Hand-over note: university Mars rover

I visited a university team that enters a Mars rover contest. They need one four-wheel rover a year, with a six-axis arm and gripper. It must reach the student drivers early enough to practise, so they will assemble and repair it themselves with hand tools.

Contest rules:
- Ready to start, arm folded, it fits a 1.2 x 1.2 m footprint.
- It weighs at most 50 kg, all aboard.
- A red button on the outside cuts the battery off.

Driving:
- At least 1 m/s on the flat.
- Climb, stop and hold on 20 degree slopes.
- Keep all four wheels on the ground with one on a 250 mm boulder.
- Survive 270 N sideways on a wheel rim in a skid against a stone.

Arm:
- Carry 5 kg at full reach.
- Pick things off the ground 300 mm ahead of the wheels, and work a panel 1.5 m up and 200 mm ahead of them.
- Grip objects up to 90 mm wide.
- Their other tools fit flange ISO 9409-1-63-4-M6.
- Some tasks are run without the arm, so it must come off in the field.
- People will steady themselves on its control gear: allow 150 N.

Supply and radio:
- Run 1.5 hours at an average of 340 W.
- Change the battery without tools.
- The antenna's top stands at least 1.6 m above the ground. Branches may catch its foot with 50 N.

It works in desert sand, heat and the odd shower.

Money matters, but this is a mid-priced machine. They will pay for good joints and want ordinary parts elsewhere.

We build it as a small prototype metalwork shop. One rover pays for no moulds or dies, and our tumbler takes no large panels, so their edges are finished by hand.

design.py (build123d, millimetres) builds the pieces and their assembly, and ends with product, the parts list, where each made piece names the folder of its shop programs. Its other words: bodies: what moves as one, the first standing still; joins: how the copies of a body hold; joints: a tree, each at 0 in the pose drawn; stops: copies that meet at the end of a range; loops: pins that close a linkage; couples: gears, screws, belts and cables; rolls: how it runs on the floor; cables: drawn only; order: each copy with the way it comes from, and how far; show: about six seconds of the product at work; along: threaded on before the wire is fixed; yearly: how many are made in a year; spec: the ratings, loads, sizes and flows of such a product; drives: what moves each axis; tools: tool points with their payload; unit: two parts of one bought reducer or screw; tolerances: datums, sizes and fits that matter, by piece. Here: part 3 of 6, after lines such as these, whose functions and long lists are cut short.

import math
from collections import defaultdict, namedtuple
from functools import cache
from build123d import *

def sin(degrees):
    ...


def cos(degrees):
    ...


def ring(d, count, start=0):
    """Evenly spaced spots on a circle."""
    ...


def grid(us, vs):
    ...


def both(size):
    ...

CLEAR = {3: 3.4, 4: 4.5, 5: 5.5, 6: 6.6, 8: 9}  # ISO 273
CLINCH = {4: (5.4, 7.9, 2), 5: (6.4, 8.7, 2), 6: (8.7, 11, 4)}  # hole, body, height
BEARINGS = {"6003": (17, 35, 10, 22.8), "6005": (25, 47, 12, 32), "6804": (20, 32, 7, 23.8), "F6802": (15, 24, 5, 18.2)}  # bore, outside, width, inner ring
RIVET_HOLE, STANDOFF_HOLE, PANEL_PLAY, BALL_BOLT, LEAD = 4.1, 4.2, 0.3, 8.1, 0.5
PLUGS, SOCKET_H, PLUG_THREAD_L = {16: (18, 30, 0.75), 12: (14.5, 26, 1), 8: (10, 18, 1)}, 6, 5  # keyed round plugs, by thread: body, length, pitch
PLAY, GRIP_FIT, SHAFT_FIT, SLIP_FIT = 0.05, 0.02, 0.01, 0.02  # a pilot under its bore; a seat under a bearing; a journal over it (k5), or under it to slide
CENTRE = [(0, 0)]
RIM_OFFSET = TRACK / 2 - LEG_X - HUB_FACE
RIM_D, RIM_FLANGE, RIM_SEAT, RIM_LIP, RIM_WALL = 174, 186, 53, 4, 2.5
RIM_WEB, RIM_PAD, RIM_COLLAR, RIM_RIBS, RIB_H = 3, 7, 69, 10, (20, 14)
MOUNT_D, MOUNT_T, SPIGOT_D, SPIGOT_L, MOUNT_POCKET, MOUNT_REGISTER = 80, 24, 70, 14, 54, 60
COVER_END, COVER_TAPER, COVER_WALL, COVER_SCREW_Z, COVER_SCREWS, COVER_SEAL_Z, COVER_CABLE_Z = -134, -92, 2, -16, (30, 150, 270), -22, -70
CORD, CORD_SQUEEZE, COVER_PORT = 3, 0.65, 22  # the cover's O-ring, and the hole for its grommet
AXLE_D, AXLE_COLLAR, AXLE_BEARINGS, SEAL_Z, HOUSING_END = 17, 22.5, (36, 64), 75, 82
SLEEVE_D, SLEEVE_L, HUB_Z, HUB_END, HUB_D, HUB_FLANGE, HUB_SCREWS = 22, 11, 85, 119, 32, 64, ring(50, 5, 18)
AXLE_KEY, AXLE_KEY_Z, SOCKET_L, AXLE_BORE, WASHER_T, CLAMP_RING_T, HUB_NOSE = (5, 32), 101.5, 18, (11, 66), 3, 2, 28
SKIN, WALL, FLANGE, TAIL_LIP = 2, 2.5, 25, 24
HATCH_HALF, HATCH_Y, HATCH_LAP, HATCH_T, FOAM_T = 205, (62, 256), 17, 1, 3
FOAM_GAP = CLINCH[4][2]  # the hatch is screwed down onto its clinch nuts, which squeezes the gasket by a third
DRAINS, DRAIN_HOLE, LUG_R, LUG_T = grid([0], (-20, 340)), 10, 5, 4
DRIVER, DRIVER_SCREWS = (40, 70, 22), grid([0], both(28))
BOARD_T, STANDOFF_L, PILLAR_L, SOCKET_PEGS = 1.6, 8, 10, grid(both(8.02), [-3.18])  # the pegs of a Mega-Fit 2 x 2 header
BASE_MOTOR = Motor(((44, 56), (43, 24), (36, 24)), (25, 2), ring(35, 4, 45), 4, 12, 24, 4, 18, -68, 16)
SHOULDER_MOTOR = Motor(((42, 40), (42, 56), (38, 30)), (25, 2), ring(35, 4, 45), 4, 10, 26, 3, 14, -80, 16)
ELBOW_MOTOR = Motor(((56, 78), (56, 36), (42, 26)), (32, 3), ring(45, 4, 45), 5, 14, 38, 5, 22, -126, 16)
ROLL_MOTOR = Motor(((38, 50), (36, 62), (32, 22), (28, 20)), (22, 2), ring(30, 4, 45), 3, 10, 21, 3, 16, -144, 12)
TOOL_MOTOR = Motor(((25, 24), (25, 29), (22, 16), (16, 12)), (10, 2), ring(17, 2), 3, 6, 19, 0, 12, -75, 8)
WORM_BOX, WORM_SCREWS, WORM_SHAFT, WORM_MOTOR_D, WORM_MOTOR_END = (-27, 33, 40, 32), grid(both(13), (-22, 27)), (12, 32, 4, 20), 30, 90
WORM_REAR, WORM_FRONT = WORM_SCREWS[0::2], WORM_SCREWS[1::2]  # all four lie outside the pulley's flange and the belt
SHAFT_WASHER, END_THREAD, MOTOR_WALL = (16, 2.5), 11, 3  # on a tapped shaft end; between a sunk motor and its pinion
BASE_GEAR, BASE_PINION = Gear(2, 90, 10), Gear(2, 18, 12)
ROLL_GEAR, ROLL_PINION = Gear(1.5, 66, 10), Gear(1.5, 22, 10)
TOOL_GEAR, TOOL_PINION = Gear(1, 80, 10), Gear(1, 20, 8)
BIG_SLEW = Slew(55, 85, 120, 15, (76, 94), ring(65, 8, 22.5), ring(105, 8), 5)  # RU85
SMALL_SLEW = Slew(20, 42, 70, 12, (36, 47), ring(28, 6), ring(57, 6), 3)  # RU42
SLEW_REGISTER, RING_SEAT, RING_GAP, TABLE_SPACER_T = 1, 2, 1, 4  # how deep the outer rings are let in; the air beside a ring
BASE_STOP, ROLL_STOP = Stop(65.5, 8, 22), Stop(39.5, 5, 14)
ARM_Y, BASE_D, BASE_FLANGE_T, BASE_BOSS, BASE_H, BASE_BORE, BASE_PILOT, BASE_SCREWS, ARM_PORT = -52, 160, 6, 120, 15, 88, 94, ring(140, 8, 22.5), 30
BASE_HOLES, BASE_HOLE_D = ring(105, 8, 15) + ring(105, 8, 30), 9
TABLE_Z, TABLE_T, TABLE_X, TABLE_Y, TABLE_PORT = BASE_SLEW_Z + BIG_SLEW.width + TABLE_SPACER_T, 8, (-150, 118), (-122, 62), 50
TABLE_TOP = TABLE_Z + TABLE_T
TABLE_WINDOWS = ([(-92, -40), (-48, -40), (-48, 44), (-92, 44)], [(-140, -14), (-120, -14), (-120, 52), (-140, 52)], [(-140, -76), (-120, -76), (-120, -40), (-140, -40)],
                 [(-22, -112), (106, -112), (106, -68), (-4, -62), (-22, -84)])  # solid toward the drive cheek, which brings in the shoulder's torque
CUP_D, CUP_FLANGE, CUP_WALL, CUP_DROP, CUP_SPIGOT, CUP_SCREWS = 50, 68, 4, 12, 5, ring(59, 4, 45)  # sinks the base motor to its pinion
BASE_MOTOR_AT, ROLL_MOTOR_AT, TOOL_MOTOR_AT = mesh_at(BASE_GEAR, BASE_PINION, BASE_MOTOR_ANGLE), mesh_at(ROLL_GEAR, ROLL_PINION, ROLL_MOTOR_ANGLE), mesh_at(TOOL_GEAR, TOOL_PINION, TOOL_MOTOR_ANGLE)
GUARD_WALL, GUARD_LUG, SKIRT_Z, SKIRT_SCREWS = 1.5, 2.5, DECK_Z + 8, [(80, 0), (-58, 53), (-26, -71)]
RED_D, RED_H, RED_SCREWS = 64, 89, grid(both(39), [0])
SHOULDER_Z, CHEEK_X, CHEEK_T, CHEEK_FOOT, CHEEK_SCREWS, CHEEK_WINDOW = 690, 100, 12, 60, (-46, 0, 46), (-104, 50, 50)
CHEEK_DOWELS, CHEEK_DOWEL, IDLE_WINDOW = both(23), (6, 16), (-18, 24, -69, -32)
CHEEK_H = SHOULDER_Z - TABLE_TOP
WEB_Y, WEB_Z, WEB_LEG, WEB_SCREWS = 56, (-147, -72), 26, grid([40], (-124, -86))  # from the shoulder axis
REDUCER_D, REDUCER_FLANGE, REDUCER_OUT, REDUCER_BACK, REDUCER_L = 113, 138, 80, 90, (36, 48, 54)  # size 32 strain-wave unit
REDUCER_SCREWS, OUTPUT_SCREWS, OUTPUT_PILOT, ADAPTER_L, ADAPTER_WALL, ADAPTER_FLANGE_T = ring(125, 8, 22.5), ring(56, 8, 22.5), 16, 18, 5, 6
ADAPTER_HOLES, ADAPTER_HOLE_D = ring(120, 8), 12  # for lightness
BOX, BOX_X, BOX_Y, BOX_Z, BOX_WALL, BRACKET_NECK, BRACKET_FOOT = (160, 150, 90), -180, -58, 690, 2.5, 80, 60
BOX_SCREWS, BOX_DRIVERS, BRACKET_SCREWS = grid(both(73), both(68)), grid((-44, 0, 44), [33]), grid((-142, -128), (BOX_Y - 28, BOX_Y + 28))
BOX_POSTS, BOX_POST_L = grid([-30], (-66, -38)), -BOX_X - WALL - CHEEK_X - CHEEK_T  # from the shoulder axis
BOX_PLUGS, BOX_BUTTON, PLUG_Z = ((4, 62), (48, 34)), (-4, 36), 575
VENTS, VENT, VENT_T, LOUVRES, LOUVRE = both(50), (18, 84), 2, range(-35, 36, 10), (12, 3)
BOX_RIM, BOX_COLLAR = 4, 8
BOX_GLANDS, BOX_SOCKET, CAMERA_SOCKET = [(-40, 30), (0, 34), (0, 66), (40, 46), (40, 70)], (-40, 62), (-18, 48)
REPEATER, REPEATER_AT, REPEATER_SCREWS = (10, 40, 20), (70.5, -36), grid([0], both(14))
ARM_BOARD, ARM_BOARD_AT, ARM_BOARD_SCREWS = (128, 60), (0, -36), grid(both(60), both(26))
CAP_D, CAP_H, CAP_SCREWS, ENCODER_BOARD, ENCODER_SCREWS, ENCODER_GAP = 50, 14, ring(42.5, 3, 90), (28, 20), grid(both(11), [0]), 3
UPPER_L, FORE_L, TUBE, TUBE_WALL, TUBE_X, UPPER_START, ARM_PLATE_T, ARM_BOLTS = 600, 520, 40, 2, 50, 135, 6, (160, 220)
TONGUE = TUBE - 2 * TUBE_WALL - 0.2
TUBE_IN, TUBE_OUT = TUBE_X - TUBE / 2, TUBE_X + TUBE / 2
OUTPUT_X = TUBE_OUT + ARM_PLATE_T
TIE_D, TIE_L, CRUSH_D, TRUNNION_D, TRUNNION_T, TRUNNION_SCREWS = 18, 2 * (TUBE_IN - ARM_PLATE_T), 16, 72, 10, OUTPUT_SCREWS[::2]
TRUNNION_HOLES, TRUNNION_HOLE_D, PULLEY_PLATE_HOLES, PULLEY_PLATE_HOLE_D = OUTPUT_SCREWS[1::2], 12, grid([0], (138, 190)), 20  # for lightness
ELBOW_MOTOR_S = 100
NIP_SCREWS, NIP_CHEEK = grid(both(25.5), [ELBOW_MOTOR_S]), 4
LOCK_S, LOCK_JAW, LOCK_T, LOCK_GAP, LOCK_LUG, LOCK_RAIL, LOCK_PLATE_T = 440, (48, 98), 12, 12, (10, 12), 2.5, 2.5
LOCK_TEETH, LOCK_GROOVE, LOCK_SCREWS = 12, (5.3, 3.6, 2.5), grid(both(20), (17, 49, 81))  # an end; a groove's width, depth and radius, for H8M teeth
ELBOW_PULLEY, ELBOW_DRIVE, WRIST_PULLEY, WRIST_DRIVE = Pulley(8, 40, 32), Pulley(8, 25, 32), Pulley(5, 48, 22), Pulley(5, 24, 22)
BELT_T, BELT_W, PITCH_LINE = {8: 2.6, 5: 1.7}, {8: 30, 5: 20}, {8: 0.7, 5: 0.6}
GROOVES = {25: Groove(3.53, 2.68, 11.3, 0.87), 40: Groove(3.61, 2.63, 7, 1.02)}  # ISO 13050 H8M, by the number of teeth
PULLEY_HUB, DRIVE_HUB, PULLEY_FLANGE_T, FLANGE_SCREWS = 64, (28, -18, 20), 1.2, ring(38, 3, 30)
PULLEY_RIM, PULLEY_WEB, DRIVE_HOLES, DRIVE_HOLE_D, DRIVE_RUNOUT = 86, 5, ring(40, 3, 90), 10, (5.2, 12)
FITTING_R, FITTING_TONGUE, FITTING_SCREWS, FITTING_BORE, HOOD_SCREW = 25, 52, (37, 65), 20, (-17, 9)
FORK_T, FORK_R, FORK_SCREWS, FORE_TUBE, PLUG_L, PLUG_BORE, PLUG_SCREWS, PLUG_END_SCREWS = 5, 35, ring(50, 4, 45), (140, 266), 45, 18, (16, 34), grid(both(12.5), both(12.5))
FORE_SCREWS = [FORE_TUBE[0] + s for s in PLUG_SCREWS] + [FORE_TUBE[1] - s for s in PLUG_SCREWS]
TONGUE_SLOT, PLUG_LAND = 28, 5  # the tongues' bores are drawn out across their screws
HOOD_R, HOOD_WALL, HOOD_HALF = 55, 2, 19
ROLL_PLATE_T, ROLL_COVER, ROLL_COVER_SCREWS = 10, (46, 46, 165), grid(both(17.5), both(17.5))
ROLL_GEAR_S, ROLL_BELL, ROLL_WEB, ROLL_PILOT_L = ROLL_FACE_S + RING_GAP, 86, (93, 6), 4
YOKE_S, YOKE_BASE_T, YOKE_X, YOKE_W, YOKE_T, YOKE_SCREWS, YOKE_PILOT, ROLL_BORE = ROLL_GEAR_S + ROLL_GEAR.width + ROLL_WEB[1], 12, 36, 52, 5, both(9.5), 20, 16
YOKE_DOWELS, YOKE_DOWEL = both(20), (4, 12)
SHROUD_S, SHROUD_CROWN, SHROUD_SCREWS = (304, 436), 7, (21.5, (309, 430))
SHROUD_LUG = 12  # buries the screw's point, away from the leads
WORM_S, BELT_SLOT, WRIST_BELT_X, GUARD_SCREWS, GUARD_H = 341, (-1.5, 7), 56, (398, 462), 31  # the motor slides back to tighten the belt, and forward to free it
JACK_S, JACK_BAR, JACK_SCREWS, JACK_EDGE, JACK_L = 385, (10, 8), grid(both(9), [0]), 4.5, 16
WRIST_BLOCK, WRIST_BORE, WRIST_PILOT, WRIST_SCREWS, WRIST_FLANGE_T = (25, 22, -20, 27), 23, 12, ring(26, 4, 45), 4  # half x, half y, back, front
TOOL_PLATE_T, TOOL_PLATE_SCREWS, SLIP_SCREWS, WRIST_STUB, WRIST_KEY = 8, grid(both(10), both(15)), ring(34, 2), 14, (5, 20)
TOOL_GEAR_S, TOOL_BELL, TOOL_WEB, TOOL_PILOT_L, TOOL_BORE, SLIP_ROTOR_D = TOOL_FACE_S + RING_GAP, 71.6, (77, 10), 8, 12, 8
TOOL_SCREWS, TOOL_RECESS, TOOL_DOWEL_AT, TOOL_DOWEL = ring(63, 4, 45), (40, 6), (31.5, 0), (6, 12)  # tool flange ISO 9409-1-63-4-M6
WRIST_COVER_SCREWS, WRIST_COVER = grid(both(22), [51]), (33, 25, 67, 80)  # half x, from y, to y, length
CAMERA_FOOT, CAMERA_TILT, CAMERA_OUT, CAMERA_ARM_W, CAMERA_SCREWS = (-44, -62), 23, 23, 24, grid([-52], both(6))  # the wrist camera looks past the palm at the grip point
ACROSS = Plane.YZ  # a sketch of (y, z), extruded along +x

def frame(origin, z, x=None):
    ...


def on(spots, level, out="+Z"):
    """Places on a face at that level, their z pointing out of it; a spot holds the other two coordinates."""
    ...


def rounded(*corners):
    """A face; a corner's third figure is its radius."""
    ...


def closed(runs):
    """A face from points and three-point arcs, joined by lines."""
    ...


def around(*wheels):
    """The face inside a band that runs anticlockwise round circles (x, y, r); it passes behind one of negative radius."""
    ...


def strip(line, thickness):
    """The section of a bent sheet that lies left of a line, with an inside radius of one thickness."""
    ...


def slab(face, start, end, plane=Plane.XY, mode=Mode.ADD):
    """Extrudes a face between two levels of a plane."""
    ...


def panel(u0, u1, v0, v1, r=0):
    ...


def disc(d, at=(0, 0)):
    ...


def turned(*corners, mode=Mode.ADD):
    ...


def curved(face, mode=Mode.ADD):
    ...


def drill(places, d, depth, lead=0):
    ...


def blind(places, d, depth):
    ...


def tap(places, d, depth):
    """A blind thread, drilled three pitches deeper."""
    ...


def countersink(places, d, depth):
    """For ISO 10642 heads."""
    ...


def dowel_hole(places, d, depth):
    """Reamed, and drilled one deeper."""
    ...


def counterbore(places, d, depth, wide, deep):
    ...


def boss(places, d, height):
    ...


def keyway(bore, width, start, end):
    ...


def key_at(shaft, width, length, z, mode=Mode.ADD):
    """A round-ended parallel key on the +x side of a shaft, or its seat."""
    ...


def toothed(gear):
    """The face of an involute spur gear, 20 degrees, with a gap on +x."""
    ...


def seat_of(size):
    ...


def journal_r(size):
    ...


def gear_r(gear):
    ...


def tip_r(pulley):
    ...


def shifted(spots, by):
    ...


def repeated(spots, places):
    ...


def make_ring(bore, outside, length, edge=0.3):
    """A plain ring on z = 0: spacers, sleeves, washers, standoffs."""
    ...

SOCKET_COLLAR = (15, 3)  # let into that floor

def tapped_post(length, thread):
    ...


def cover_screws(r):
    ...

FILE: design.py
def make_rim():
    """Its web's inner face is z = 0; ribs run from a collar round the hub to the barrel."""
    r, bore, collar = RIM_D / 2, HUB_D / 2 + 0.15, RIM_COLLAR / 2
    (near, far), (near_lip, far_lip) = ([RIM_OFFSET + z for z in both(half)] for half in (RIM_SEAT, RIM_SEAT + RIM_LIP))
    with BuildPart() as rim:
        curved(rounded((bore, 0), (r - RIM_WALL, 0, 4), (r - RIM_WALL, near_lip, 3), (RIM_FLANGE / 2, near_lip, 1), (RIM_FLANGE / 2, near), (r, near), (r, far), (RIM_FLANGE / 2, far), (RIM_FLANGE / 2, far_lip, 1),
                       (r - RIM_WALL, far_lip, 3), (r - RIM_WALL, RIM_WEB, 4), (collar + RIM_WEB, RIM_WEB, 3), (collar + RIM_WEB, RIB_H[0] + 1), (collar, RIB_H[0] + 1), (collar, RIM_PAD, 1), (bore, RIM_PAD)))
        rib = Solid.extrude(Plane.XZ.offset(-RIM_WEB / 2) * rounded((collar + 1, 1), (r - 1, 1), (r - 1, RIB_H[1]), (collar + 1, RIB_H[0])), (0, -RIM_WEB, 0))
        with PolarLocations(0, RIM_RIBS):
            add(rib)
        drill(on(HUB_SCREWS, RIM_PAD), CLEAR[5], RIM_PAD)
    return rim.part


def make_clamp_ring():
    with BuildPart() as plate:
        slab(disc(HUB_FLANGE + 2), 0, CLAMP_RING_T)
        drill(on(CENTRE, CLAMP_RING_T), HUB_D + 1, CLAMP_RING_T)
        drill(on(HUB_SCREWS, CLAMP_RING_T), CLEAR[5], CLAMP_RING_T)
    return plate.part


def make_motor_cover():
    r, face, skirt, w = MOUNT_D / 2, -MOUNT_T / 2, SPIGOT_D / 2 + 0.15, COVER_WALL
    floor, (low, high) = SPIGOT_D / 2 + CORD - CORD_SQUEEZE, (COVER_SEAL_Z + z for z in both(0.7 * CORD))
    with BuildPart() as cover:
        curved(rounded((skirt + 1, face), (r, face), (r, COVER_TAPER, 50), (26, COVER_END, 7), (0, COVER_END), (0, COVER_END + w), (26 - 0.7 * w, COVER_END + w, 7 - w), (r - w, COVER_TAPER + 0.4, 50 - w),
                       (r - w, face - SPIGOT_L - 4), (skirt, face - SPIGOT_L - 1), (skirt, low), (floor, low), (floor, high), (skirt, high), (skirt, face - 1)))
        boss(on([(0, COVER_CABLE_Z)], r - 4, "+Y"), COVER_PORT + 6, 4)
        drill(on([(0, COVER_CABLE_Z)], r - 7, "-Y"), COVER_PORT + 3, 3)
        drill(on([(0, COVER_CABLE_Z)], r + 1, "+Y"), COVER_PORT, 6)
        counterbore(cover_screws(r + 0.5), CLEAR[3], 6, 6.2, 1)
    return cover.part


# ================================================================ arm base and turret
def make_arm_base():
    with BuildPart() as base:
        turned((BASE_BORE / 2, 0, LEAD), (BASE_D / 2, 0, LEAD), (BASE_D / 2, BASE_FLANGE_T, LEAD), (BASE_BOSS / 2, BASE_FLANGE_T), (BASE_BOSS / 2, BASE_H, LEAD), (BASE_PILOT / 2 - PLAY / 2, BASE_H),
               (BASE_PILOT / 2 - PLAY / 2, BASE_H + 4, LEAD), (BASE_BORE / 2, BASE_H + 4, LEAD))
        drill(on(BASE_SCREWS, BASE_FLANGE_T), CLEAR[6], BASE_FLANGE_T)
        drill(on(BIG_SLEW.outer, BASE_H), 5, BASE_H)
        drill(on(BASE_HOLES, BASE_H), BASE_HOLE_D, BASE_H)
    return base.part


BASE_GEAR_HOLES, BASE_GEAR_HOLE_D = ring(145, 16, 180)[1:], 21  # none beside the stop


def make_base_gear():
    with BuildPart() as gear:
        slab(toothed(BASE_GEAR), 0, BASE_GEAR.width)
        drill(on(CENTRE, 0, "-Z"), BASE_PILOT, BASE_GEAR.width, LEAD)
        drill(on(CENTRE, BASE_GEAR.width), BIG_SLEW.outside + PLAY, SLEW_REGISTER)
        drill(on(BIG_SLEW.outer, BASE_GEAR.width), CLEAR[5], BASE_GEAR.width)
        drill(on(BASE_GEAR_HOLES, BASE_GEAR.width), BASE_GEAR_HOLE_D, BASE_GEAR.width)
        drill(on([(-BASE_STOP.r, 0)], BASE_GEAR.width), BASE_STOP.d, BASE_GEAR.width)
    return gear.part


Hub = namedtuple("Hub", "d length screw")
BASE_HUB, ROLL_HUB, TOOL_HUB = Hub(22, 7, 4), Hub(20, 7, 4), Hub(14, 7, 3)


def pinion(gear, hub, motor):
    """Teeth from z = 0 up, toward the motor; the hub is outboard, and its set screw bears opposite the key, or on the shaft's flat."""
    with BuildPart() as wheel:
        slab(toothed(gear), 0, gear.width)
        turned((0, -hub.length), (hub.d / 2, -hub.length, 0.3), (hub.d / 2, -LEAD), (hub.d / 2 + LEAD, 0), (0, 0))
        drill(on(CENTRE, gear.width), motor.shaft, hub.length + gear.width, 0.3)
        drill(set_screw_at(hub, motor, hub.d / 2), hub.screw, hub.d / 2)
        if motor.drive:
            keyway(motor.shaft, motor.drive, -hub.length, gear.width)
    return wheel.part


def set_screw_at(hub, motor, r):
    return on([(0, -hub.length / 2)], -r, "-X") if motor.drive else on([(0, -hub.length / 2)], r, "+X")


def make_base_pinion():
    return pinion(BASE_PINION, BASE_HUB, BASE_MOTOR)


def make_roll_pinion():
    return pinion(ROLL_PINION, ROLL_HUB, ROLL_MOTOR)


def make_tool_pinion():
    return pinion(TOOL_PINION, TOOL_HUB, TOOL_MOTOR)


def make_table_spacer():
    """Lifts the turntable clear of the outer ring, and centres it on the inner one."""
    r, pilot, spigot, bore, top = BIG_SLEW.shoulders[0] / 2, (BIG_SLEW.bore - PLAY) / 2, (TABLE_PORT - PLAY) / 2, TABLE_PORT / 2 - 3, TABLE_SPACER_T + 3
    with BuildPart() as spacer:
        turned((bore, -3, LEAD), (pilot, -3, LEAD), (pilot, 0), (r, 0, 0.3), (r, TABLE_SPACER_T, 0.3), (spigot, TABLE_SPACER_T), (spigot, top, LEAD), (bore, top, LEAD))
        drill(on(BIG_SLEW.inner, TABLE_SPACER_T), CLEAR[5], TABLE_SPACER_T)
    return spacer.part


def make_motor_cup():
    """Hangs under the turntable, at z = 0, and brings the base motor's face down to its pinion."""
    r, bore, pilot, bottom = CUP_D / 2, BASE_MOTOR.barrels[0][0] / 2 + 0.5, BASE_MOTOR.pilot[0] / 2, -CUP_DROP - CUP_WALL
    with BuildPart() as cup:
        turned((pilot, bottom), (r, bottom, LEAD), (r, -CUP_WALL), (CUP_FLANGE / 2, -CUP_WALL, 0.3), (CUP_FLANGE / 2, 0, 0.3), (r - PLAY / 2, 0), (r - PLAY / 2, CUP_SPIGOT, LEAD), (bore, CUP_SPIGOT, LEAD),
               (bore, -CUP_DROP), (pilot, -CUP_DROP, 0.3))
        drill(on(CUP_SCREWS, 0), CLEAR[4], CUP_WALL)
        countersink(on(BASE_MOTOR.screws, bottom, "-Z"), 4, CUP_WALL)
    return cup.part


def make_gear_skirt():
    """Hangs under the turntable, at z = 0, and shuts in the base gears."""
    shape = lambda more: around((0, 0, gear_r(BASE_GEAR) + 2.5 + more), (*BASE_MOTOR_AT, CUP_FLANGE / 2 + 1 + more))
    with BuildPart() as skirt:
        slab(shape(GUARD_WALL), SKIRT_Z - TABLE_Z, 0)
        slab(shape(0), SKIRT_Z - TABLE_Z, -GUARD_WALL, mode=Mode.SUBTRACT)
        drill(on(CENTRE, 0), 2 * BASE_STOP.r + BASE_STOP.d + 2, GUARD_WALL)
        drill(on([BASE_MOTOR_AT], 0), CUP_FLANGE + 1, GUARD_WALL)
        boss(on(SKIRT_SCREWS, 0, "-Z"), 8, 12)
        drill(on(SKIRT_SCREWS, 0), 2.3, 10)
    return skirt.part


def pinion_guard(gear, at, bore, high, screws):
    """A cup over a pinion, standing on z = 0 and open toward the gear."""
    with BuildPart() as guard:
        slab(disc(bore + 2 * GUARD_WALL, at), 0, high + GUARD_WALL)
        for screw in screws:
            slab(around((*at, 3.5), (*screw, 3.5)), 0, GUARD_LUG)
        slab(disc(bore, at), 0, high, mode=Mode.SUBTRACT)
        slab(disc(2 * gear_r(gear) + 3), 0, high + GUARD_WALL, mode=Mode.SUBTRACT)
        drill(on(screws, GUARD_LUG), 3.2, GUARD_LUG)
    return guard.part

def make_roll_guard():
    return pinion_guard(ROLL_GEAR, ROLL_MOTOR_AT, 39, ROLL_MOTOR.length - MOTOR_WALL + 1.5, shifted(ROLL_COVER_SCREWS[1:3], ROLL_MOTOR_AT))


def make_tool_guard():
    return pinion_guard(TOOL_GEAR, TOOL_MOTOR_AT, 25.5, TOOL_MOTOR.length - MOTOR_WALL + 1.5, WRIST_COVER_SCREWS)


CHEEK_FEET, CHEEK_PINS = (grid(both(CHEEK_X + CHEEK_T / 2), spots) for spots in (CHEEK_SCREWS, CHEEK_DOWELS))


def make_turntable():
    with BuildPart() as table:
        slab(panel(*TABLE_X, *TABLE_Y, 14), 0, TABLE_T)
        for window in TABLE_WINDOWS:
            slab(rounded(*[(*corner, 6) for corner in window]), 0, TABLE_T, mode=Mode.SUBTRACT)
        drill(on(CENTRE, 0, "-Z"), TABLE_PORT, TABLE_T, LEAD)
        drill(on([BASE_MOTOR_AT], 0, "-Z"), CUP_D, TABLE_T, LEAD)
        drill(on(BIG_SLEW.inner, TABLE_T), CLEAR[5], TABLE_T)
        drill(on(CHEEK_FEET, TABLE_T), CLEAR[6], TABLE_T)
        drill(on(CHEEK_PINS, TABLE_T), CHEEK_DOWEL[0], TABLE_T)
        drill(on([(BASE_STOP.r, 0)], TABLE_T), BASE_STOP.d, TABLE_T)
        drill(on(shifted(CUP_SCREWS + RED_SCREWS, BASE_MOTOR_AT), TABLE_T), 4, TABLE_T)
        drill(on(BRACKET_SCREWS, TABLE_T), 5, TABLE_T)
        drill(on(SKIRT_SCREWS, TABLE_T), 3.2, TABLE_T)
    return table.part


def make_base_motor_cover():
    r = RED_D / 2
    with BuildPart() as cover:
        curved(rounded((r - 2, 0), (r, 0), (r, RED_H, 16), (0, RED_H), (0, RED_H - 2), (r - 2, RED_H - 2, 14)))
        for x, y in RED_SCREWS:
            slab(panel(math.copysign(r - 1.5, x), x + math.copysign(6, x), y - 6, y + 6, 2), 0, 4)
        drill(on(RED_SCREWS, 4), CLEAR[4], 4)
        drill(on([(0, -BASE_MOTOR.socket - CUP_DROP - TABLE_T)], r, "+Y"), PLUGS[BASE_MOTOR.plug][0] + 1, 6)
    return cover.part


def cheek(r):
    """Centred on the shoulder axis, standing on its edge at -y."""
    slab(around((CHEEK_FOOT - 3, 3 - CHEEK_H, 3), (CHEEK_FOOT - 8, WEB_Z[1] - 8, 3), (0, 0, r), (3 - CHEEK_FOOT, 3 - CHEEK_H, 3)) if r < CHEEK_FOOT else
         around((CHEEK_FOOT - 3, 3 - CHEEK_H, 3), (0, 0, r), (3 - CHEEK_FOOT, 3 - CHEEK_H, 3)), 0, CHEEK_T)
    level, wide, high = CHEEK_WINDOW
    slab(panel(-wide / 2 - 8, wide / 2, level - high / 2, level + high / 2, 10), 0, CHEEK_T, mode=Mode.SUBTRACT)
    tap(on(grid(CHEEK_SCREWS, [CHEEK_T / 2]), -CHEEK_H, "-Y"), 6, 14)
    dowel_hole(on(grid(CHEEK_DOWELS, [CHEEK_T / 2]), -CHEEK_H, "-Y"), CHEEK_DOWEL[0] + SLIP_FIT, CHEEK_DOWEL[1] - TABLE_T + 1)  # slides onto the turntable's dowels
    drill(on(WEB_SCREWS, CHEEK_T), CLEAR[4], CHEEK_T)


def make_drive_cheek():
    with BuildPart() as plate:
        cheek(REDUCER_FLANGE / 2 + 1)
        drill(on(CENTRE, CHEEK_T), REDUCER_D, CHEEK_T, LEAD)
        drill(on(REDUCER_SCREWS, CHEEK_T), 6, CHEEK_T)
    return plate.part


def make_idle_cheek():
    with BuildPart() as plate:
        cheek(32)
        slab(panel(*IDLE_WINDOW, 8), 0, CHEEK_T, mode=Mode.SUBTRACT)
        drill(on(CENTRE, CHEEK_T), seat_of("6003"), BEARINGS["6003"][2], LEAD)
        drill(on(CENTRE, CHEEK_T), 30, CHEEK_T)
        drill(on(CAP_SCREWS, CHEEK_T), 3, CHEEK_T)
        drill(on(BOX_POSTS, CHEEK_T), CLEAR[5], CHEEK_T)
    return plate.part


def make_turret_web():
    with BuildPart() as web:
        slab(strip([(CHEEK_X, WEB_Y - WEB_LEG), (CHEEK_X, WEB_Y), (-CHEEK_X, WEB_Y), (-CHEEK_X, WEB_Y - WEB_LEG)], WALL), *WEB_Z)
        drill(on(WEB_SCREWS, CHEEK_X, "+X") + on(WEB_SCREWS, -CHEEK_X, "-X"), CLINCH[4][0], WALL)
        drill(on(grid(range(-69, 70, 46), [sum(WEB_Z) / 2]), WEB_Y, "+Y"), 36, WALL)
    return web.part


def make_motor_adapter():
    """Sits on the reducer's flange at z = 0."""
    r, inside, top = REDUCER_FLANGE / 2 - 0.5, ADAPTER_L - ADAPTER_WALL, ADAPTER_L
    with BuildPart() as adapter:
        turned((REDUCER_BACK / 2, 0, LEAD), (r, 0, LEAD), (r, ADAPTER_FLANGE_T, LEAD), (52, ADAPTER_FLANGE_T), (48, 11), (27, top), (SHOULDER_MOTOR.pilot[0] / 2, top, LEAD),
               (SHOULDER_MOTOR.pilot[0] / 2, inside), (23, inside), (REDUCER_BACK / 2 - 3, 6.5), (REDUCER_BACK / 2, 6.5))
        drill(on(REDUCER_SCREWS, ADAPTER_FLANGE_T), CLEAR[6], ADAPTER_FLANGE_T)
        drill(on(ADAPTER_HOLES, ADAPTER_FLANGE_T), ADAPTER_HOLE_D, ADAPTER_FLANGE_T)
        drill(on(SHOULDER_MOTOR.screws, top), CLEAR[4], ADAPTER_WALL)
    return adapter.part


def in_box(spots):
    """Spots of the box's own (x, y) as (y, z) of the turret."""
    return [(BOX_Y - u, BOX_Z + v) for u, v in spots]


BOX_UNIT_SCREWS = repeated(DRIVER_SCREWS, BOX_DRIVERS) + shifted(REPEATER_SCREWS, REPEATER_AT)


def make_box_bracket():
    wide, high, _ = BOX
    neck, low = BRACKET_NECK / 2, BOX_Z - high / 2
    half = [(neck, TABLE_TOP + 12), (neck, low, 10), (wide / 2, low, 7), (wide / 2, low + high, 7)]
    with BuildPart() as bracket:
        slab(strip([(BOX_X, TABLE_TOP + 12), (BOX_X, TABLE_TOP), (BOX_X + BRACKET_FOOT, TABLE_TOP)], WALL), -BOX_Y - neck, -BOX_Y + neck, Plane.XZ)
        slab(rounded(*[(BOX_Y + u, *rest) for u, *rest in half], *[(BOX_Y - u, *rest) for u, *rest in half[::-1]]), BOX_X, BOX_X + WALL, ACROSS)
        drill(on(BRACKET_SCREWS, TABLE_TOP + WALL), CLEAR[5], WALL)
        drill(on(in_box(BOX_SCREWS + BOX_UNIT_SCREWS), BOX_X, "-X"), CLEAR[3], WALL)
        drill(on(shifted(BOX_POSTS, (0, SHOULDER_Z)), BOX_X, "-X"), CLEAR[5], WALL)
        drill(on(in_box(shifted(ARM_BOARD_SCREWS, ARM_BOARD_AT)), BOX_X, "-X"), STANDOFF_HOLE, WALL)
    return bracket.part


def make_box_post():
    """Stays the bracket against the idle cheek."""
    return tapped_post(BOX_POST_L, 5)


def box_outline(inset):
    x, y = BOX[0] / 2 - inset, BOX[1] / 2 - inset
    return panel(-x, x, -y, y, 7 - inset)


def make_arm_box():
    """Open toward the bracket at z = 0; +x is forward and +y up. It stands on four collars, so that its rim squeezes the gasket by a third."""
    x, y, deep, w = BOX[0] / 2, BOX[1] / 2, BOX[2], BOX_WALL
    (wide, high), fall = LOUVRE, (w + VENT_T) / 2
    with BuildPart() as box:
        slab(box_outline(0), FOAM_GAP, deep)
        fillet(box.edges().group_by(Axis.Z)[-1], 4)
        slab(box_outline(w), FOAM_GAP + w, deep - w, mode=Mode.SUBTRACT)
        slab(box_outline(BOX_RIM), FOAM_GAP, FOAM_GAP + w, mode=Mode.SUBTRACT)
        boss(on(BOX_SCREWS, FOAM_GAP), 10, deep - w - FOAM_GAP)
        boss(on(BOX_SCREWS, 0), BOX_COLLAR, FOAM_GAP)
        drill(on(BOX_SCREWS, 0, "-Z"), 4, 8)
        for u in VENTS:
            slab(Pos(u, 0) * panel(*both(VENT[0] / 2), *both(VENT[1] / 2), 4), deep, deep + VENT_T)
            for v in LOUVRES:  # each falls outward at 45 degrees, and sheds rain
                inner, outer = [(v + fall + edge, deep - w) for edge in both(high / 2)], [(v - fall + edge, deep + VENT_T) for edge in both(high / 2)]
                slab(rounded(*inner, *outer[::-1]), u - wide / 2, u + wide / 2, ACROSS, Mode.SUBTRACT)
        drill(on([*BOX_GLANDS, CAMERA_SOCKET], -x, "-X") + on([BOX_BUTTON], x, "+X"), 12 + PANEL_PLAY, w)
        drill(on(BOX_PLUGS, -y, "-Y") + on([BOX_SOCKET], -x, "-X"), 20 + PANEL_PLAY, w)
    return box.part


def make_box_gasket():
    with BuildPart() as gasket:
        slab(box_outline(0), 0, FOAM_T)
        slab(box_outline(BOX_RIM), 0, FOAM_T, mode=Mode.SUBTRACT)
        drill(on(BOX_SCREWS, FOAM_T), BOX_COLLAR + 0.1, FOAM_T)
    return gasket.part


def make_box_filter():
    """Open-cell filter foam behind a row of louvres, stuck on by its edge."""
    with BuildPart() as pad:
        slab(panel(*both(VENT[0] / 2 + 2), *both(VENT[1] / 2 + 2), 4), 0, FOAM_T)
    return pad.part


def make_encoder_cap():
    r, seat = CAP_D / 2, ENCODER_GAP + BOARD_T
    with BuildPart() as cap:
        curved(rounded((18, 0), (r, 0), (r, 4), (19.5, 4), (19.5, CAP_H, 3), (0, CAP_H), (0, CAP_H - 1.5), (18, CAP_H - 1.5, 1.5)))
        boss(on(ENCODER_SCREWS, seat), 5.5, CAP_H - 1 - seat)
        drill(on(ENCODER_SCREWS, seat, "-Z"), 1.75, 6.5)
        boss(on(CAP_SCREWS, 0), 7.4, CAP_H - 3)
        drill(on(CAP_SCREWS, CAP_H), 6, 3)
        drill(on(CAP_SCREWS, CAP_H), CLEAR[3], CAP_H)
        drill(on([(0, 8.5)], -20, "-Y"), 5, 4)
    return cap.part


# ================================================================ upper arm
def make_shoulder_plate():
    with BuildPart() as plate:
        slab(around((0, 0, 40), (0, ELBOW_MOTOR_S, 38.5), (0, ARM_BOLTS[1], TUBE / 2 - 2), (0, ELBOW_MOTOR_S, 38.5)), 0, ARM_PLATE_T)
        drill(on(CENTRE, ARM_PLATE_T), OUTPUT_PILOT, ARM_PLATE_T)
        drill(on(OUTPUT_SCREWS, ARM_PLATE_T), CLEAR[8], ARM_PLATE_T)
        drill(on(grid([0], ARM_BOLTS), ARM_PLATE_T), 8.2, ARM_PLATE_T)
        drill(on([(0, ELBOW_MOTOR_S)], ARM_PLATE_T), ELBOW_MOTOR.barrels[0][0] + 1, ARM_PLATE_T)
        drill(on(grid([0], (53, 190)), ARM_PLATE_T), 22, ARM_PLATE_T)
    return plate.part


def make_pulley_plate():
    with BuildPart() as plate:
        slab(around((0, ELBOW_MOTOR_S, 33), (0, ARM_BOLTS[1], TUBE / 2 - 2)), 0, ARM_PLATE_T)
        drill(on([(0, ELBOW_MOTOR_S)], ARM_PLATE_T), seat_of("6804"), ARM_PLATE_T, 0.3)  # takes the motor's pilot in one plate, the bearing in the other
        drill(on(shifted(ELBOW_MOTOR.screws, (0, ELBOW_MOTOR_S)), ARM_PLATE_T), CLEAR[5], ARM_PLATE_T)
        drill(on(grid([0], ARM_BOLTS), ARM_PLATE_T), 8.2, ARM_PLATE_T)
        drill(on(NIP_SCREWS, ARM_PLATE_T), CLEAR[3], ARM_PLATE_T)
        drill(on(PULLEY_PLATE_HOLES, ARM_PLATE_T), PULLEY_PLATE_HOLE_D, ARM_PLATE_T)
    return plate.part


def square_tube(start, end):
    slab(panel(-TUBE / 2, TUBE / 2, -TUBE / 2, TUBE / 2, 1), start, end)
    slab(panel(TUBE_WALL - TUBE / 2, TUBE / 2 - TUBE_WALL, TUBE_WALL - TUBE / 2, TUBE / 2 - TUBE_WALL), start, end, mode=Mode.SUBTRACT)


UPPER_SCREWS = [UPPER_L - s for s in FITTING_SCREWS]


def make_upper_tube():
    with BuildPart() as tube:
        square_tube(UPPER_START, UPPER_L - FITTING_R)
        drill(on(grid([0], ARM_BOLTS), TUBE / 2, "+X"), 8.2, TUBE)
        drill(on(grid([0], ARM_BOLTS), TUBE / 2, "+X"), CRUSH_D, TUBE_WALL)
        drill(on(grid([0], UPPER_SCREWS), TUBE / 2, "+X"), CLEAR[6], TUBE)
    return tube.part


def make_crush_sleeve():
    """Passes through the tube's inner wall and bears on the outer one, so that the bolts clamp solid metal."""
    return make_ring(8.5, CRUSH_D - 0.1, TUBE - TUBE_WALL, LEAD)


def groove_flank(pulley):
    """The +y half of a groove on +x, from its floor outward: where its flank starts and ends, and the middle and end of the tip's radius."""
    g, r = GROOVES[pulley.teeth], tip_r(pulley)
    outward, across = Vector(cos(g.flare), sin(g.flare)), Vector(-sin(g.flare), cos(g.flare))
    start = Vector(r - g.depth + g.radius, 0) + across * g.radius
    beside = start + across * g.tip
    centre = beside + outward * (math.sqrt((r - g.tip) ** 2 - beside.dot(across) ** 2) - beside.dot(outward))
    return start, centre - across * g.tip, centre + (centre.normalized() - across).normalized() * g.tip, centre.normalized() * r


def belt_teeth(pulley):
    """The face of an 8M pulley: round-bottomed, flared grooves and rounded tips."""
    r, pitch, flank = tip_r(pulley), 360 / pulley.teeth, groove_flank(pulley)
    other = [Vector(p.X, -p.Y) for p in flank]
    tooth = [tuple(other[:0:-1]), (other[0], Vector(r - GROOVES[pulley.teeth].depth, 0), flank[0]), flank[1:], (flank[3], Vector(r * cos(pitch / 2), r * sin(pitch / 2)), other[3].rotate(Axis.Z, pitch))]
    return closed([tuple(p.rotate(Axis.Z, k * pitch) for p in run) for k in range(pulley.teeth) for run in tooth])


def drive_set_screw(r):
    """In the groove most nearly opposite the key."""
    return [Rot(0, 0, -180 / ELBOW_DRIVE.teeth) * place for place in on(CENTRE, -r, "-X")]


def make_elbow_drive_pulley():
    """Keyed to the motor's shaft; its stub runs in the bearing of the far plate."""
    (hub, start, end), r, half, gap = DRIVE_HUB, tip_r(ELBOW_DRIVE), ELBOW_DRIVE.width / 2, TIE_L / 2
    bore, stub, (runout_d, runout) = (ELBOW_MOTOR.shaft + SLIP_FIT) / 2, journal_r("6804"), DRIVE_RUNOUT
    with BuildPart() as pulley:
        turned((bore, start, LEAD), (hub / 2, start, LEAD), (hub / 2, end, LEAD), (11.7, end), (11.7, gap - 1), (stub, gap - 1),
               (stub, gap + ARM_PLATE_T, LEAD), (bore, gap + ARM_PLATE_T, LEAD))
        slab(belt_teeth(ELBOW_DRIVE) - disc(hub - 2), -half, half)
        drill(on([(0, runout)], r, "+X"), runout_d, r)  # run-out for the broach, in a groove
        keyway(ELBOW_MOTOR.shaft, ELBOW_MOTOR.drive, start, runout)
        drill(drive_set_screw(r), 4, r)
        drill(on(DRIVE_HOLES, half), DRIVE_HOLE_D, ELBOW_DRIVE.width)
        tap(on(FLANGE_SCREWS, half) + on(FLANGE_SCREWS, -half, "-Z"), 3, 6)
    return pulley.part


def make_pulley_flange():
    with BuildPart() as plate:
        slab(disc(round(2 * tip_r(ELBOW_DRIVE)) + 6), 0, PULLEY_FLANGE_T)
        drill(on(CENTRE, PULLEY_FLANGE_T), DRIVE_HUB[0] + 0.4, PULLEY_FLANGE_T)
        drill(on(FLANGE_SCREWS, PULLEY_FLANGE_T), CLEAR[3], PULLEY_FLANGE_T)
    return plate.part


def make_nip_guard():
    """A channel round the drive pulley, screwed to the plate on +x."""
    r, half, end = round(tip_r(ELBOW_DRIVE)) + 6.5, TIE_L / 2, ARM_BOLTS[0] - 10
    bow = lambda r: closed([(Vector(-r, end),), (Vector(-r, ELBOW_MOTOR_S), Vector(0, ELBOW_MOTOR_S - r), Vector(r, ELBOW_MOTOR_S)), (Vector(r, end),)])
    with BuildPart() as guard:
        slab(bow(r + GUARD_WALL), LEAD - half, half, ACROSS)
        slab(bow(r), NIP_CHEEK - half, half - NIP_CHEEK, ACROSS, Mode.SUBTRACT)
        slab(bow(r - 6), -half, half, ACROSS, Mode.SUBTRACT)
        for y, s in NIP_SCREWS:
            slab(panel(y - math.copysign(LUG_R, y), math.copysign(r - 1, y), s - 8, s + 8, 3), half - NIP_CHEEK, half, ACROSS)
        drill(on(NIP_SCREWS, half, "+X"), 4, NIP_CHEEK)
    return guard.part


LOCK_DRAW = grid(both((LOCK_JAW[0] + LOCK_LUG[0]) / 2), [PITCH_LINE[8]])  # the two draw screws lie in the plane of the belt's cords
LOCK_SEAT, LOCK_CHANNEL = LOCK_JAW[0] + 0.4, BELT_W[8] + 0.6
LOCK_GROOVES = [LOCK_JAW[1] / 2 + ELBOW_PULLEY.pitch * (k - (LOCK_TEETH - 1) / 2) for k in range(LOCK_TEETH)]


def make_belt_lock():
    """One of two like jaws, each on an end of the belt, whose land lies on z = 0. A screw passes one lug and enters the other jaw's tapped one."""
    (wide, long), (lug_w, lug_l), (width, depth, radius), top = LOCK_JAW, LOCK_LUG, LOCK_GROOVE, LOCK_T / 2
    half = [(wide / 2 + lug_w, 0, 1), (wide / 2 + lug_w, lug_l, 1), (wide / 2, lug_l, LEAD), (wide / 2, long, 2)]
    with BuildPart() as groove:
        slab(around(*[(x, 0, width / 2) for x in both(BELT_W[8] / 2)]), -depth, top)
        fillet(groove.edges().group_by(Axis.Z)[0], radius)
    with BuildPart() as jaw:
        slab(rounded(*half, *[(-x, y, r) for x, y, r in half[::-1]]), -top, top)
        slab(panel(*both(LOCK_SEAT / 2), 0, long), LOCK_RAIL, top, mode=Mode.SUBTRACT)
        slab(panel(*both(LOCK_CHANNEL / 2), 0, long), 0, top, mode=Mode.SUBTRACT)
        with Locations(*grid([0], LOCK_GROOVES)):
            add(groove.part, mode=Mode.SUBTRACT)
        drill(on(LOCK_SCREWS, LOCK_RAIL), 4, LOCK_RAIL + top)
        drill(on(LOCK_DRAW[:1], 0, "-Y"), 5, lug_l)
        drill(on(LOCK_DRAW[1:], 0, "-Y"), CLEAR[5], lug_l)
    return jaw.part


def make_belt_lock_plate():
    """Lies on the jaw's rails and on the belt's back, and keeps the teeth in their grooves."""
    with BuildPart() as plate:
        slab(panel(*both(LOCK_JAW[0] / 2), 0, LOCK_JAW[1], 2), 0, LOCK_PLATE_T)
        drill(on(LOCK_SCREWS, LOCK_PLATE_T), CLEAR[4], LOCK_PLATE_T)
    return plate.part


PULLEY_HOLES, PULLEY_HOLE_D = ring(41, 4), 19


def make_elbow_pulley():
    half, hub, bore = ELBOW_PULLEY.width / 2, PULLEY_HUB / 2, (AXLE_D + PLAY) / 2
    with BuildPart() as pulley:
        turned((bore, -TUBE / 2, LEAD), (hub, -TUBE / 2, LEAD), (hub, TUBE / 2, LEAD), (bore, TUBE / 2, LEAD))
        slab(belt_teeth(ELBOW_PULLEY) - disc(PULLEY_RIM), -half, half)
        slab(disc(PULLEY_RIM + 2) - disc(PULLEY_HUB - 2), *both(PULLEY_WEB / 2))
        drill(on(PULLEY_HOLES, TUBE / 2), PULLEY_HOLE_D, TUBE)
        tap(on(FORK_SCREWS, TUBE / 2) + on(FORK_SCREWS, -TUBE / 2, "-Z"), 6, 13)
    return pulley.part


def make_arm_tie():
    with BuildPart() as tie:
        turned((3.4, 0), (TIE_D / 2, 0, LEAD), (TIE_D / 2, TIE_L, LEAD), (3.4, TIE_L))
        drill(on(CENTRE, TIE_L) + on(CENTRE, 0, "-Z"), 8, 21)
    return tie.part


def magnet_seat(level):
    """For a magnet with its poles across its diameter."""
    drill(on(CENTRE, level), 6.1, 3)


def make_shoulder_trunnion():
    """Slides in its bearing, so that the reducer alone locates the arm along the axis."""
    reach = CHEEK_X + CHEEK_T - OUTPUT_X
    seat, pilot, r = CHEEK_X - OUTPUT_X - 1, OUTPUT_PILOT / 2 - PLAY / 2, (BEARINGS["6003"][0] - SLIP_FIT) / 2
    with BuildPart() as trunnion:
        turned((0, -4), (pilot, -4, LEAD), (pilot, 0), (TRUNNION_D / 2, 0, LEAD), (TRUNNION_D / 2, TRUNNION_T, LEAD), (16, TRUNNION_T), (11, TRUNNION_T + 5), (11, seat), (r, seat), (r, reach, LEAD), (0, reach))
        drill(on(TRUNNION_SCREWS, TRUNNION_T), 8, TRUNNION_T)
        drill(on(TRUNNION_HOLES, TRUNNION_T), TRUNNION_HOLE_D, TRUNNION_T)
        magnet_seat(reach)
    return trunnion.part


def make_elbow_fitting():
    """The elbow axis is z, from the inner face outward; the tongue points to -y."""
    r, t, seat = FITTING_R, TONGUE / 2, SLEEVE_L + TUBE / 2 + FORK_T - TUBE_IN
    with BuildPart() as fitting:
        slab(closed([(Vector(r, 0), Vector(0, r), Vector(-r, 0)), (Vector(-r, -r),), (Vector(r, -r),)]), 0, TUBE)
        slab(panel(-t, t, -r - FITTING_TONGUE, -r), TUBE / 2 - t, TUBE / 2 + t)
        chamfer(fitting.edges().group_by(Axis.Y)[0], LEAD)
        drill(on(CENTRE, TUBE), seat_of("6003"), TUBE - seat, LEAD)
        drill(on(CENTRE, TUBE), 30, TUBE)
        blind(on([(0, TUBE / 2)], -r - FITTING_TONGUE, "-Y"), FITTING_BORE, FITTING_TONGUE - 6)
        slab(around(*[(x, TUBE / 2, FITTING_BORE / 2) for x in both((TONGUE_SLOT - FITTING_BORE) / 2)]), r + 6, r + FITTING_TONGUE, Plane.XZ, Mode.SUBTRACT)
        drill(on([(0, -s) for s in FITTING_SCREWS], TUBE), 6, TUBE)
        tap(on(CAP_SCREWS, TUBE), 3, 8)
        tap(on([HOOD_SCREW], r, "+X") + on([HOOD_SCREW], -r, "-X"), 4, 8)
    return fitting.part


ELBOW_BEARING_X = TUBE / 2 + FORK_T + SLEEVE_L


def make_elbow_shaft():
    """Pressed into the bearing under its head; the rest slides on and is clamped by the end screw."""
    head, seat, r = ELBOW_BEARING_X + BEARINGS["6003"][2], journal_r("6003"), (AXLE_D - SLIP_FIT) / 2
    with BuildPart() as shaft:
        turned((0, 0.5 - head), (r, 0.5 - head, LEAD), (r, ELBOW_BEARING_X - 1), (seat, ELBOW_BEARING_X), (seat, head), (AXLE_COLLAR / 2, head), (AXLE_COLLAR / 2, TUBE_OUT, LEAD), (0, TUBE_OUT))
        tap(on(CENTRE, 0.5 - head, "-Z"), 6, 15)
        magnet_seat(TUBE_OUT)
    return shaft.part


def make_pulley_hood():
    """Round the elbow axis, in the upper arm's directions."""
    r, outer, s, x = HOOD_R, HOOD_R + HOOD_WALL, HOOD_SCREW[0], TUBE_IN + HOOD_SCREW[1]
    arch = lambda a, b: closed([(Vector(b, s - 8),), (Vector(b, 0), Vector(0, b), Vector(-b, 0)), (Vector(-b, -10),), (Vector(-a, -10),), (Vector(-a, 0), Vector(0, a), Vector(a, 0)), (Vector(a, s - 8),)])
    with BuildPart() as hood:
        slab(arch(r, outer), -HOOD_HALF, HOOD_HALF, ACROSS)
        for side in (-HOOD_HALF, HOOD_HALF - 2):
            slab(arch(34, r), side, side + 2, ACROSS)
        slab(panel(-x - 7, x + 7, s - 8, s + 8, 3), -outer, 1 - r, Plane.XZ)
        boss(on(grid(both(x), [s]), FITTING_R, "+Y"), 12, r - FITTING_R)
        counterbore(on(grid(both(x), [s]), outer, "+Y"), CLEAR[4], outer - FITTING_R, 8, outer - FITTING_R - 5)
    return hood.part


# ================================================================ forearm
def make_fork_plate():
    w = TUBE / 2
    with BuildPart() as plate:
        slab(around((0, 0, FORK_R), (w, 110, 0), (-w, 110, 0)), 0, FORK_T)
        slab(panel(-w, w, 110, FORE_TUBE[1] - 1.5), 0, FORK_T)
        slab(around((0, 55, 14), (0, 110, 8)), 0, FORK_T, mode=Mode.SUBTRACT)
        slab(around((0, 192, 9), (0, 212, 9)), 0, FORK_T, mode=Mode.SUBTRACT)
        drill(on(CENTRE, FORK_T), AXLE_D + 0.03, FORK_T)
        drill(on(FORK_SCREWS + grid([0], FORE_SCREWS), FORK_T), CLEAR[6], FORK_T)
    return plate.part


def make_forearm_tube():
    with BuildPart() as tube:
        square_tube(*FORE_TUBE)
        drill(on(grid([0], FORE_SCREWS), TUBE / 2, "+X"), CLEAR[6], TUBE)
    return tube.part


def make_forearm_plug():
    """Its outer face is z = 0."""
    t = TONGUE / 2
    with BuildPart() as plug:
        slab(panel(-t, t, -t, t), -PLUG_L, 0)
        chamfer(plug.edges().group_by(Axis.Z)[0], LEAD)
        drill(on(CENTRE, 0), PLUG_BORE, PLUG_L, LEAD)
        slab(around(*[(0, y, PLUG_BORE / 2) for y in both((TONGUE_SLOT - PLUG_BORE) / 2)]), -PLUG_L, -PLUG_LAND, mode=Mode.SUBTRACT)
        drill(on([(0, -s) for s in PLUG_SCREWS], t, "+X"), 6, TONGUE)
        tap(on(PLUG_END_SCREWS, 0), 4, 11)
    return plug.part


def ring_plate(thickness, screws, motor, at):
    """The seats of a wrist bearing and of its pinion's motor, which is sunk in from behind."""
    seat = thickness - RING_SEAT
    drill(on(CENTRE, thickness), SMALL_SLEW.outside + PLAY, RING_SEAT, 0.3)
    drill(on(CENTRE, seat), SMALL_SLEW.shoulders[1], RING_GAP)
    drill(on(SMALL_SLEW.outer, seat), SMALL_SLEW.thread, seat)
    countersink(on(screws, seat - RING_GAP), 4, seat - RING_GAP)
    drill(on([at], 0, "-Z"), motor.barrels[0][0] + 1, thickness - MOTOR_WALL)
    drill(on([at], thickness), motor.pilot[0], thickness)
    countersink(on(shifted(motor.screws, at), thickness), motor.thread, MOTOR_WALL)


def make_roll_plate():
    x, y = ROLL_MOTOR_AT
    a, b = ROLL_COVER[0] / 2 - 5, 6
    with BuildPart() as plate:
        slab(around((0, 0, 46), (x + a, y - a, b), (x + a, y + a, b), (x - a, y + a, b)), 0, ROLL_PLATE_T)
        drill(on(CENTRE, ROLL_PLATE_T), PLUG_BORE, ROLL_PLATE_T)
        ring_plate(ROLL_PLATE_T, PLUG_END_SCREWS, ROLL_MOTOR, ROLL_MOTOR_AT)
        drill(on([(ROLL_STOP.r, 0)], ROLL_PLATE_T), ROLL_STOP.d, ROLL_PLATE_T)
        drill(on(shifted(ROLL_COVER_SCREWS[1:3], ROLL_MOTOR_AT), ROLL_PLATE_T), 3.2, ROLL_PLATE_T)
    return plate.part


def make_roll_motor_cover():
    """Stands on z = 0 and reaches back along -z."""
    x, y, long = ROLL_COVER[0] / 2, ROLL_COVER[1] / 2, ROLL_COVER[2]
    with BuildPart() as cover:
        slab(panel(-x, x, -y, y, 5), -long, 0)
        fillet(cover.edges().group_by(Axis.Z)[0], 4)
        slab(panel(2 - x, x - 2, 2 - y, y - 2, 3), 3 - long, 0, mode=Mode.SUBTRACT)
        boss(on(ROLL_COVER_SCREWS[1:3], 0, "-Z"), 8, 14)
        drill(on(ROLL_COVER_SCREWS[1:3], 0), 2.3, 11)
        drill(on([(0, ROLL_MOTOR.socket + ROLL_PLATE_T - MOTOR_WALL)], -x, "-X"), PLUGS[ROLL_MOTOR.plug][0] + 1, 2)
    return cover.part


def bell_gear(gear, bell, web, pilot):
    """Teeth from z = 0 up round a wrist bearing, so that the pinion lies close to its motor; the web above them stands on the inner ring."""
    r, step, top = (SMALL_SLEW.bore - PLAY) / 2, SMALL_SLEW.shoulders[0] / 2, gear.width
    face = top - RING_GAP
    slab(toothed(gear) - disc(bell), 0, top)
    turned((0, face - pilot), (r, face - pilot, LEAD), (r, face), (step, face), (step, top), (web[0] / 2, top), (web[0] / 2, top + web[1], LEAD), (0, top + web[1]))
    drill(on(SMALL_SLEW.inner, top + web[1]), CLEAR[3], web[1] + RING_GAP)


ROLL_GEAR_HOLES, ROLL_GEAR_HOLE_D = ring(57, 6, 30), 18


def make_roll_gear():
    r, top = (YOKE_PILOT - PLAY) / 2, ROLL_GEAR.width + ROLL_WEB[1]
    with BuildPart() as gear:
        bell_gear(ROLL_GEAR, ROLL_BELL, ROLL_WEB, ROLL_PILOT_L)
        turned((0, top), (r, top), (r, top + 3, LEAD), (0, top + 3))
        drill(on(CENTRE, top + 3), ROLL_BORE, top + 3, LEAD)
        drill(on(ROLL_GEAR_HOLES, top), ROLL_GEAR_HOLE_D, ROLL_WEB[1])
        drill(on([(-ROLL_STOP.r, 0)], top), ROLL_STOP.d, ROLL_WEB[1])
    return gear.part


def make_tool_gear():
    """Its face is the tool flange, ISO 9409-1-63-4-M6; its own screws and the socket lie flush with the centring recess's floor."""
    top = TOOL_GEAR.width + TOOL_WEB[1]
    with BuildPart() as gear:
        bell_gear(TOOL_GEAR, TOOL_BELL, TOOL_WEB, TOOL_PILOT_L)
        drill(on(CENTRE, top), *TOOL_RECESS, LEAD)
        drill(on(CENTRE, top), TOOL_BORE, top)
        drill(on(CENTRE, top - TOOL_RECESS[1]), SOCKET_COLLAR[0] + PANEL_PLAY, SOCKET_COLLAR[1])
        countersink(on(SMALL_SLEW.inner, top - TOOL_RECESS[1]), SMALL_SLEW.thread, TOOL_WEB[1] - TOOL_RECESS[1] + RING_GAP)
        drill(on(TOOL_SCREWS, top), 6, TOOL_WEB[1])
        drill(on([TOOL_DOWEL_AT], top), TOOL_DOWEL[0], TOOL_WEB[1])
    return gear.part


def make_yoke_base():
    with BuildPart() as base:
        slab(panel(-YOKE_X, YOKE_X, -YOKE_W / 2, YOKE_W / 2), 0, YOKE_BASE_T)
        drill(on(CENTRE, YOKE_BASE_T), YOKE_PILOT, YOKE_BASE_T)
        drill(on(SMALL_SLEW.inner, YOKE_BASE_T), CLEAR[3], YOKE_BASE_T)
        for out, level in (("+X", YOKE_X), ("-X", -YOKE_X)):
            tap(on(grid(YOKE_SCREWS, [YOKE_BASE_T / 2]), level, out), 5, 13)
            dowel_hole(on(grid(YOKE_DOWELS, [YOKE_BASE_T / 2]), level, out), YOKE_DOWEL[0], YOKE_DOWEL[1] - YOKE_T + 1)
    return base.part


def make_yoke_plate():
    w, start = YOKE_W / 2, YOKE_S + 0.5
    with BuildPart() as plate:
        slab(closed([(Vector(w, FORE_L), Vector(0, FORE_L + w), Vector(-w, FORE_L)), (Vector(-w, start),), (Vector(w, start),)]), 0, YOKE_T)
        drill(on(grid(YOKE_SCREWS, [YOKE_S + YOKE_BASE_T / 2]), YOKE_T), CLEAR[5], YOKE_T)
        drill(on(grid(YOKE_DOWELS, [YOKE_S + YOKE_BASE_T / 2]), YOKE_T), YOKE_DOWEL[0] + SLIP_FIT, YOKE_T)  # slides onto the base's dowels
        for (y, s), d in [(spot, CLEAR[4]) for spot in shifted(WORM_SCREWS, (0, WORM_S))] + [((0, WORM_S), WORM_SHAFT[0] + 5)]:
            slab(around(*[(y, s + end, d / 2) for end in BELT_SLOT]), 0, YOKE_T, mode=Mode.SUBTRACT)
        slab(around((0, GUARD_SCREWS[0] + 22, 12), (0, GUARD_SCREWS[1] - 22, 12)), 0, YOKE_T, mode=Mode.SUBTRACT)
        drill(on(grid([0], GUARD_SCREWS) + shifted(JACK_SCREWS, (0, JACK_S)), YOKE_T), 4, YOKE_T)
        drill(on([(0, FORE_L)], YOKE_T), seat_of("F6802"), YOKE_T)
        drill(on(shifted(CAP_SCREWS, (0, FORE_L)), YOKE_T), 3, YOKE_T)
        drill(on(grid(both(SHROUD_SCREWS[0]), SHROUD_SCREWS[1]), YOKE_T), 3.2, YOKE_T)
    return plate.part

def jack_bar(screws):
    """A length of flat bar across the yoke plate, on two screws."""
    wide, thick = JACK_BAR
    slab(panel(*both(screws[1][0] + JACK_EDGE), *both(wide / 2)), 0, thick)
    drill(on([(x, 0) for x, _ in screws], thick), CLEAR[4], thick)


def make_slide_bar():
    """Under the wrist motor's front screws; the jack screw pushes the motor back by it."""
    with BuildPart() as bar:
        jack_bar(WORM_FRONT)
    return bar.part


def make_jack_block():
    """Its set screw tightens the wrist belt, and then stays as a stop against the belt's pull."""
    wide, thick = JACK_BAR
    with BuildPart() as block:
        jack_bar(JACK_SCREWS)
        drill(on([(0, thick / 2)], wide / 2, "+Y"), 4, wide)
    return block.part


def make_yoke_cover():
    """Closes the +y side of the yoke, with a lug inside the plates at each corner."""
    x, y, (start, end) = YOKE_X + YOKE_T, YOKE_W / 2, SHROUD_S
    crown = lambda w: closed([(Vector(w - x, y),), (Vector(x - w, y),), (Vector(x - w, y + 2.5 - w / 3), Vector(0, y + SHROUD_CROWN - w / 3), Vector(w - x, y + 2.5 - w / 3))])
    with BuildPart() as cover:
        slab(crown(0), start, end)
        slab(crown(YOKE_T + 0.2), start + 9, end - 10, mode=Mode.SUBTRACT)
        for side in both(1):
            for s in SHROUD_SCREWS[1]:
                slab(panel(SHROUD_SCREWS[0] - 3.5, y + 1, s - 3.5, s + 3.5, 1), *sorted((side * (YOKE_X - SHROUD_LUG), side * (YOKE_X - 0.2))), ACROSS)
            drill(on(grid([SHROUD_SCREWS[0]], SHROUD_SCREWS[1]), side * YOKE_X, "+X" if side > 0 else "-X"), 2.3, SHROUD_LUG)
    return cover.part


def make_belt_guard():
    shape = lambda more: around((0, WORM_S, tip_r(WRIST_DRIVE) + 8 + more), (0, FORE_L, tip_r(WRIST_PULLEY) + 4 + more))
    with BuildPart() as guard:
        slab(shape(2), 3, GUARD_H)
        fillet(guard.edges().group_by(Axis.Z)[-1], 2)
        slab(shape(0), 3, GUARD_H - 2, mode=Mode.SUBTRACT)
        boss(on(grid([0], GUARD_SCREWS), 0), 12, GUARD_H - 2)
        counterbore(on(grid([0], GUARD_SCREWS), GUARD_H), CLEAR[4], GUARD_H, 8, GUARD_H - 5)
    return guard.part


# ================================================================ wrist and gripper
def make_wrist_block():
    x, y, back, front = WRIST_BLOCK
    with BuildPart() as block:
        slab(panel(-x, x, -y, y), back, front)
        drill(on(CENTRE, back, "-Z"), WRIST_BORE, front - back, LEAD)
        for out, level in (("+X", x), ("-X", -x)):
            drill(on(CENTRE, level, out), WRIST_PILOT, x, LEAD)
            tap(on(WRIST_SCREWS, level, out), 4, 8)
        tap(on(TOOL_PLATE_SCREWS, front), 4, 9)
        tap(on(SLIP_SCREWS, back, "-Z"), 3, 6)
    return block.part


def wrist_trunnion(*end):
    """From the block's side at z = 0."""
    pilot, shoulder = WRIST_PILOT / 2 - PLAY / 2, YOKE_X - 1 - WRIST_BLOCK[0]
    turned((0, -4), (pilot, -4, LEAD), (pilot, 0), (18, 0, 0.3), (18, WRIST_FLANGE_T, 0.3), (8.9, WRIST_FLANGE_T), (8.9, shoulder), (journal_r("F6802"), shoulder), *end)
    drill(on(WRIST_SCREWS, WRIST_FLANGE_T), CLEAR[4], WRIST_FLANGE_T)


WRIST_PULLEY_Z = WRIST_BELT_X - WRIST_BLOCK[0]


def make_driven_trunnion():
    r, half = journal_r("F6802"), WRIST_PULLEY.width / 2 + 1
    with BuildPart() as trunnion:
        wrist_trunnion((r, WRIST_PULLEY_Z - half, 0.3), (WRIST_STUB / 2, WRIST_PULLEY_Z - half), (WRIST_STUB / 2, WRIST_PULLEY_Z + half, LEAD), (0, WRIST_PULLEY_Z + half))
        key_at(WRIST_STUB, *WRIST_KEY, WRIST_PULLEY_Z, Mode.SUBTRACT)
    return trunnion.part


def make_idle_trunnion():
    end = YOKE_X + YOKE_T - WRIST_BLOCK[0]
    with BuildPart() as trunnion:
        wrist_trunnion((journal_r("F6802"), end, LEAD), (0, end))
        magnet_seat(end)
    return trunnion.part


def make_tool_plate():
    (half, _, top, _), w = WRIST_COVER, CAMERA_ARM_W / 2
    with BuildPart() as plate:
        slab(around((0, 0, SMALL_SLEW.outside / 2 + 3), (half - 16, top - 16, 16), (16 - half, top - 16, 16)), 0, TOOL_PLATE_T)
        slab(panel(CAMERA_FOOT[1] + 4, 0, -w, w, 4), 0, TOOL_PLATE_T)
        drill(on(CENTRE, TOOL_PLATE_T), 17, TOOL_PLATE_T)
        ring_plate(TOOL_PLATE_T, TOOL_PLATE_SCREWS, TOOL_MOTOR, TOOL_MOTOR_AT)
        drill(on(CAMERA_SCREWS, TOOL_PLATE_T), 3, TOOL_PLATE_T)
        drill(on(WRIST_COVER_SCREWS, TOOL_PLATE_T), 3.2, TOOL_PLATE_T)
    return plate.part


def camera_slope(out):
    """An (x, z) spot on the bracket's sloping underside."""
    return CAMERA_FOOT[1] - out * cos(CAMERA_TILT), out * sin(CAMERA_TILT)


def camera_seat():
    x, z = camera_slope(CAMERA_OUT)
    return frame((x, 0, z), (sin(CAMERA_TILT), 0, cos(CAMERA_TILT)), (0, 1, 0))
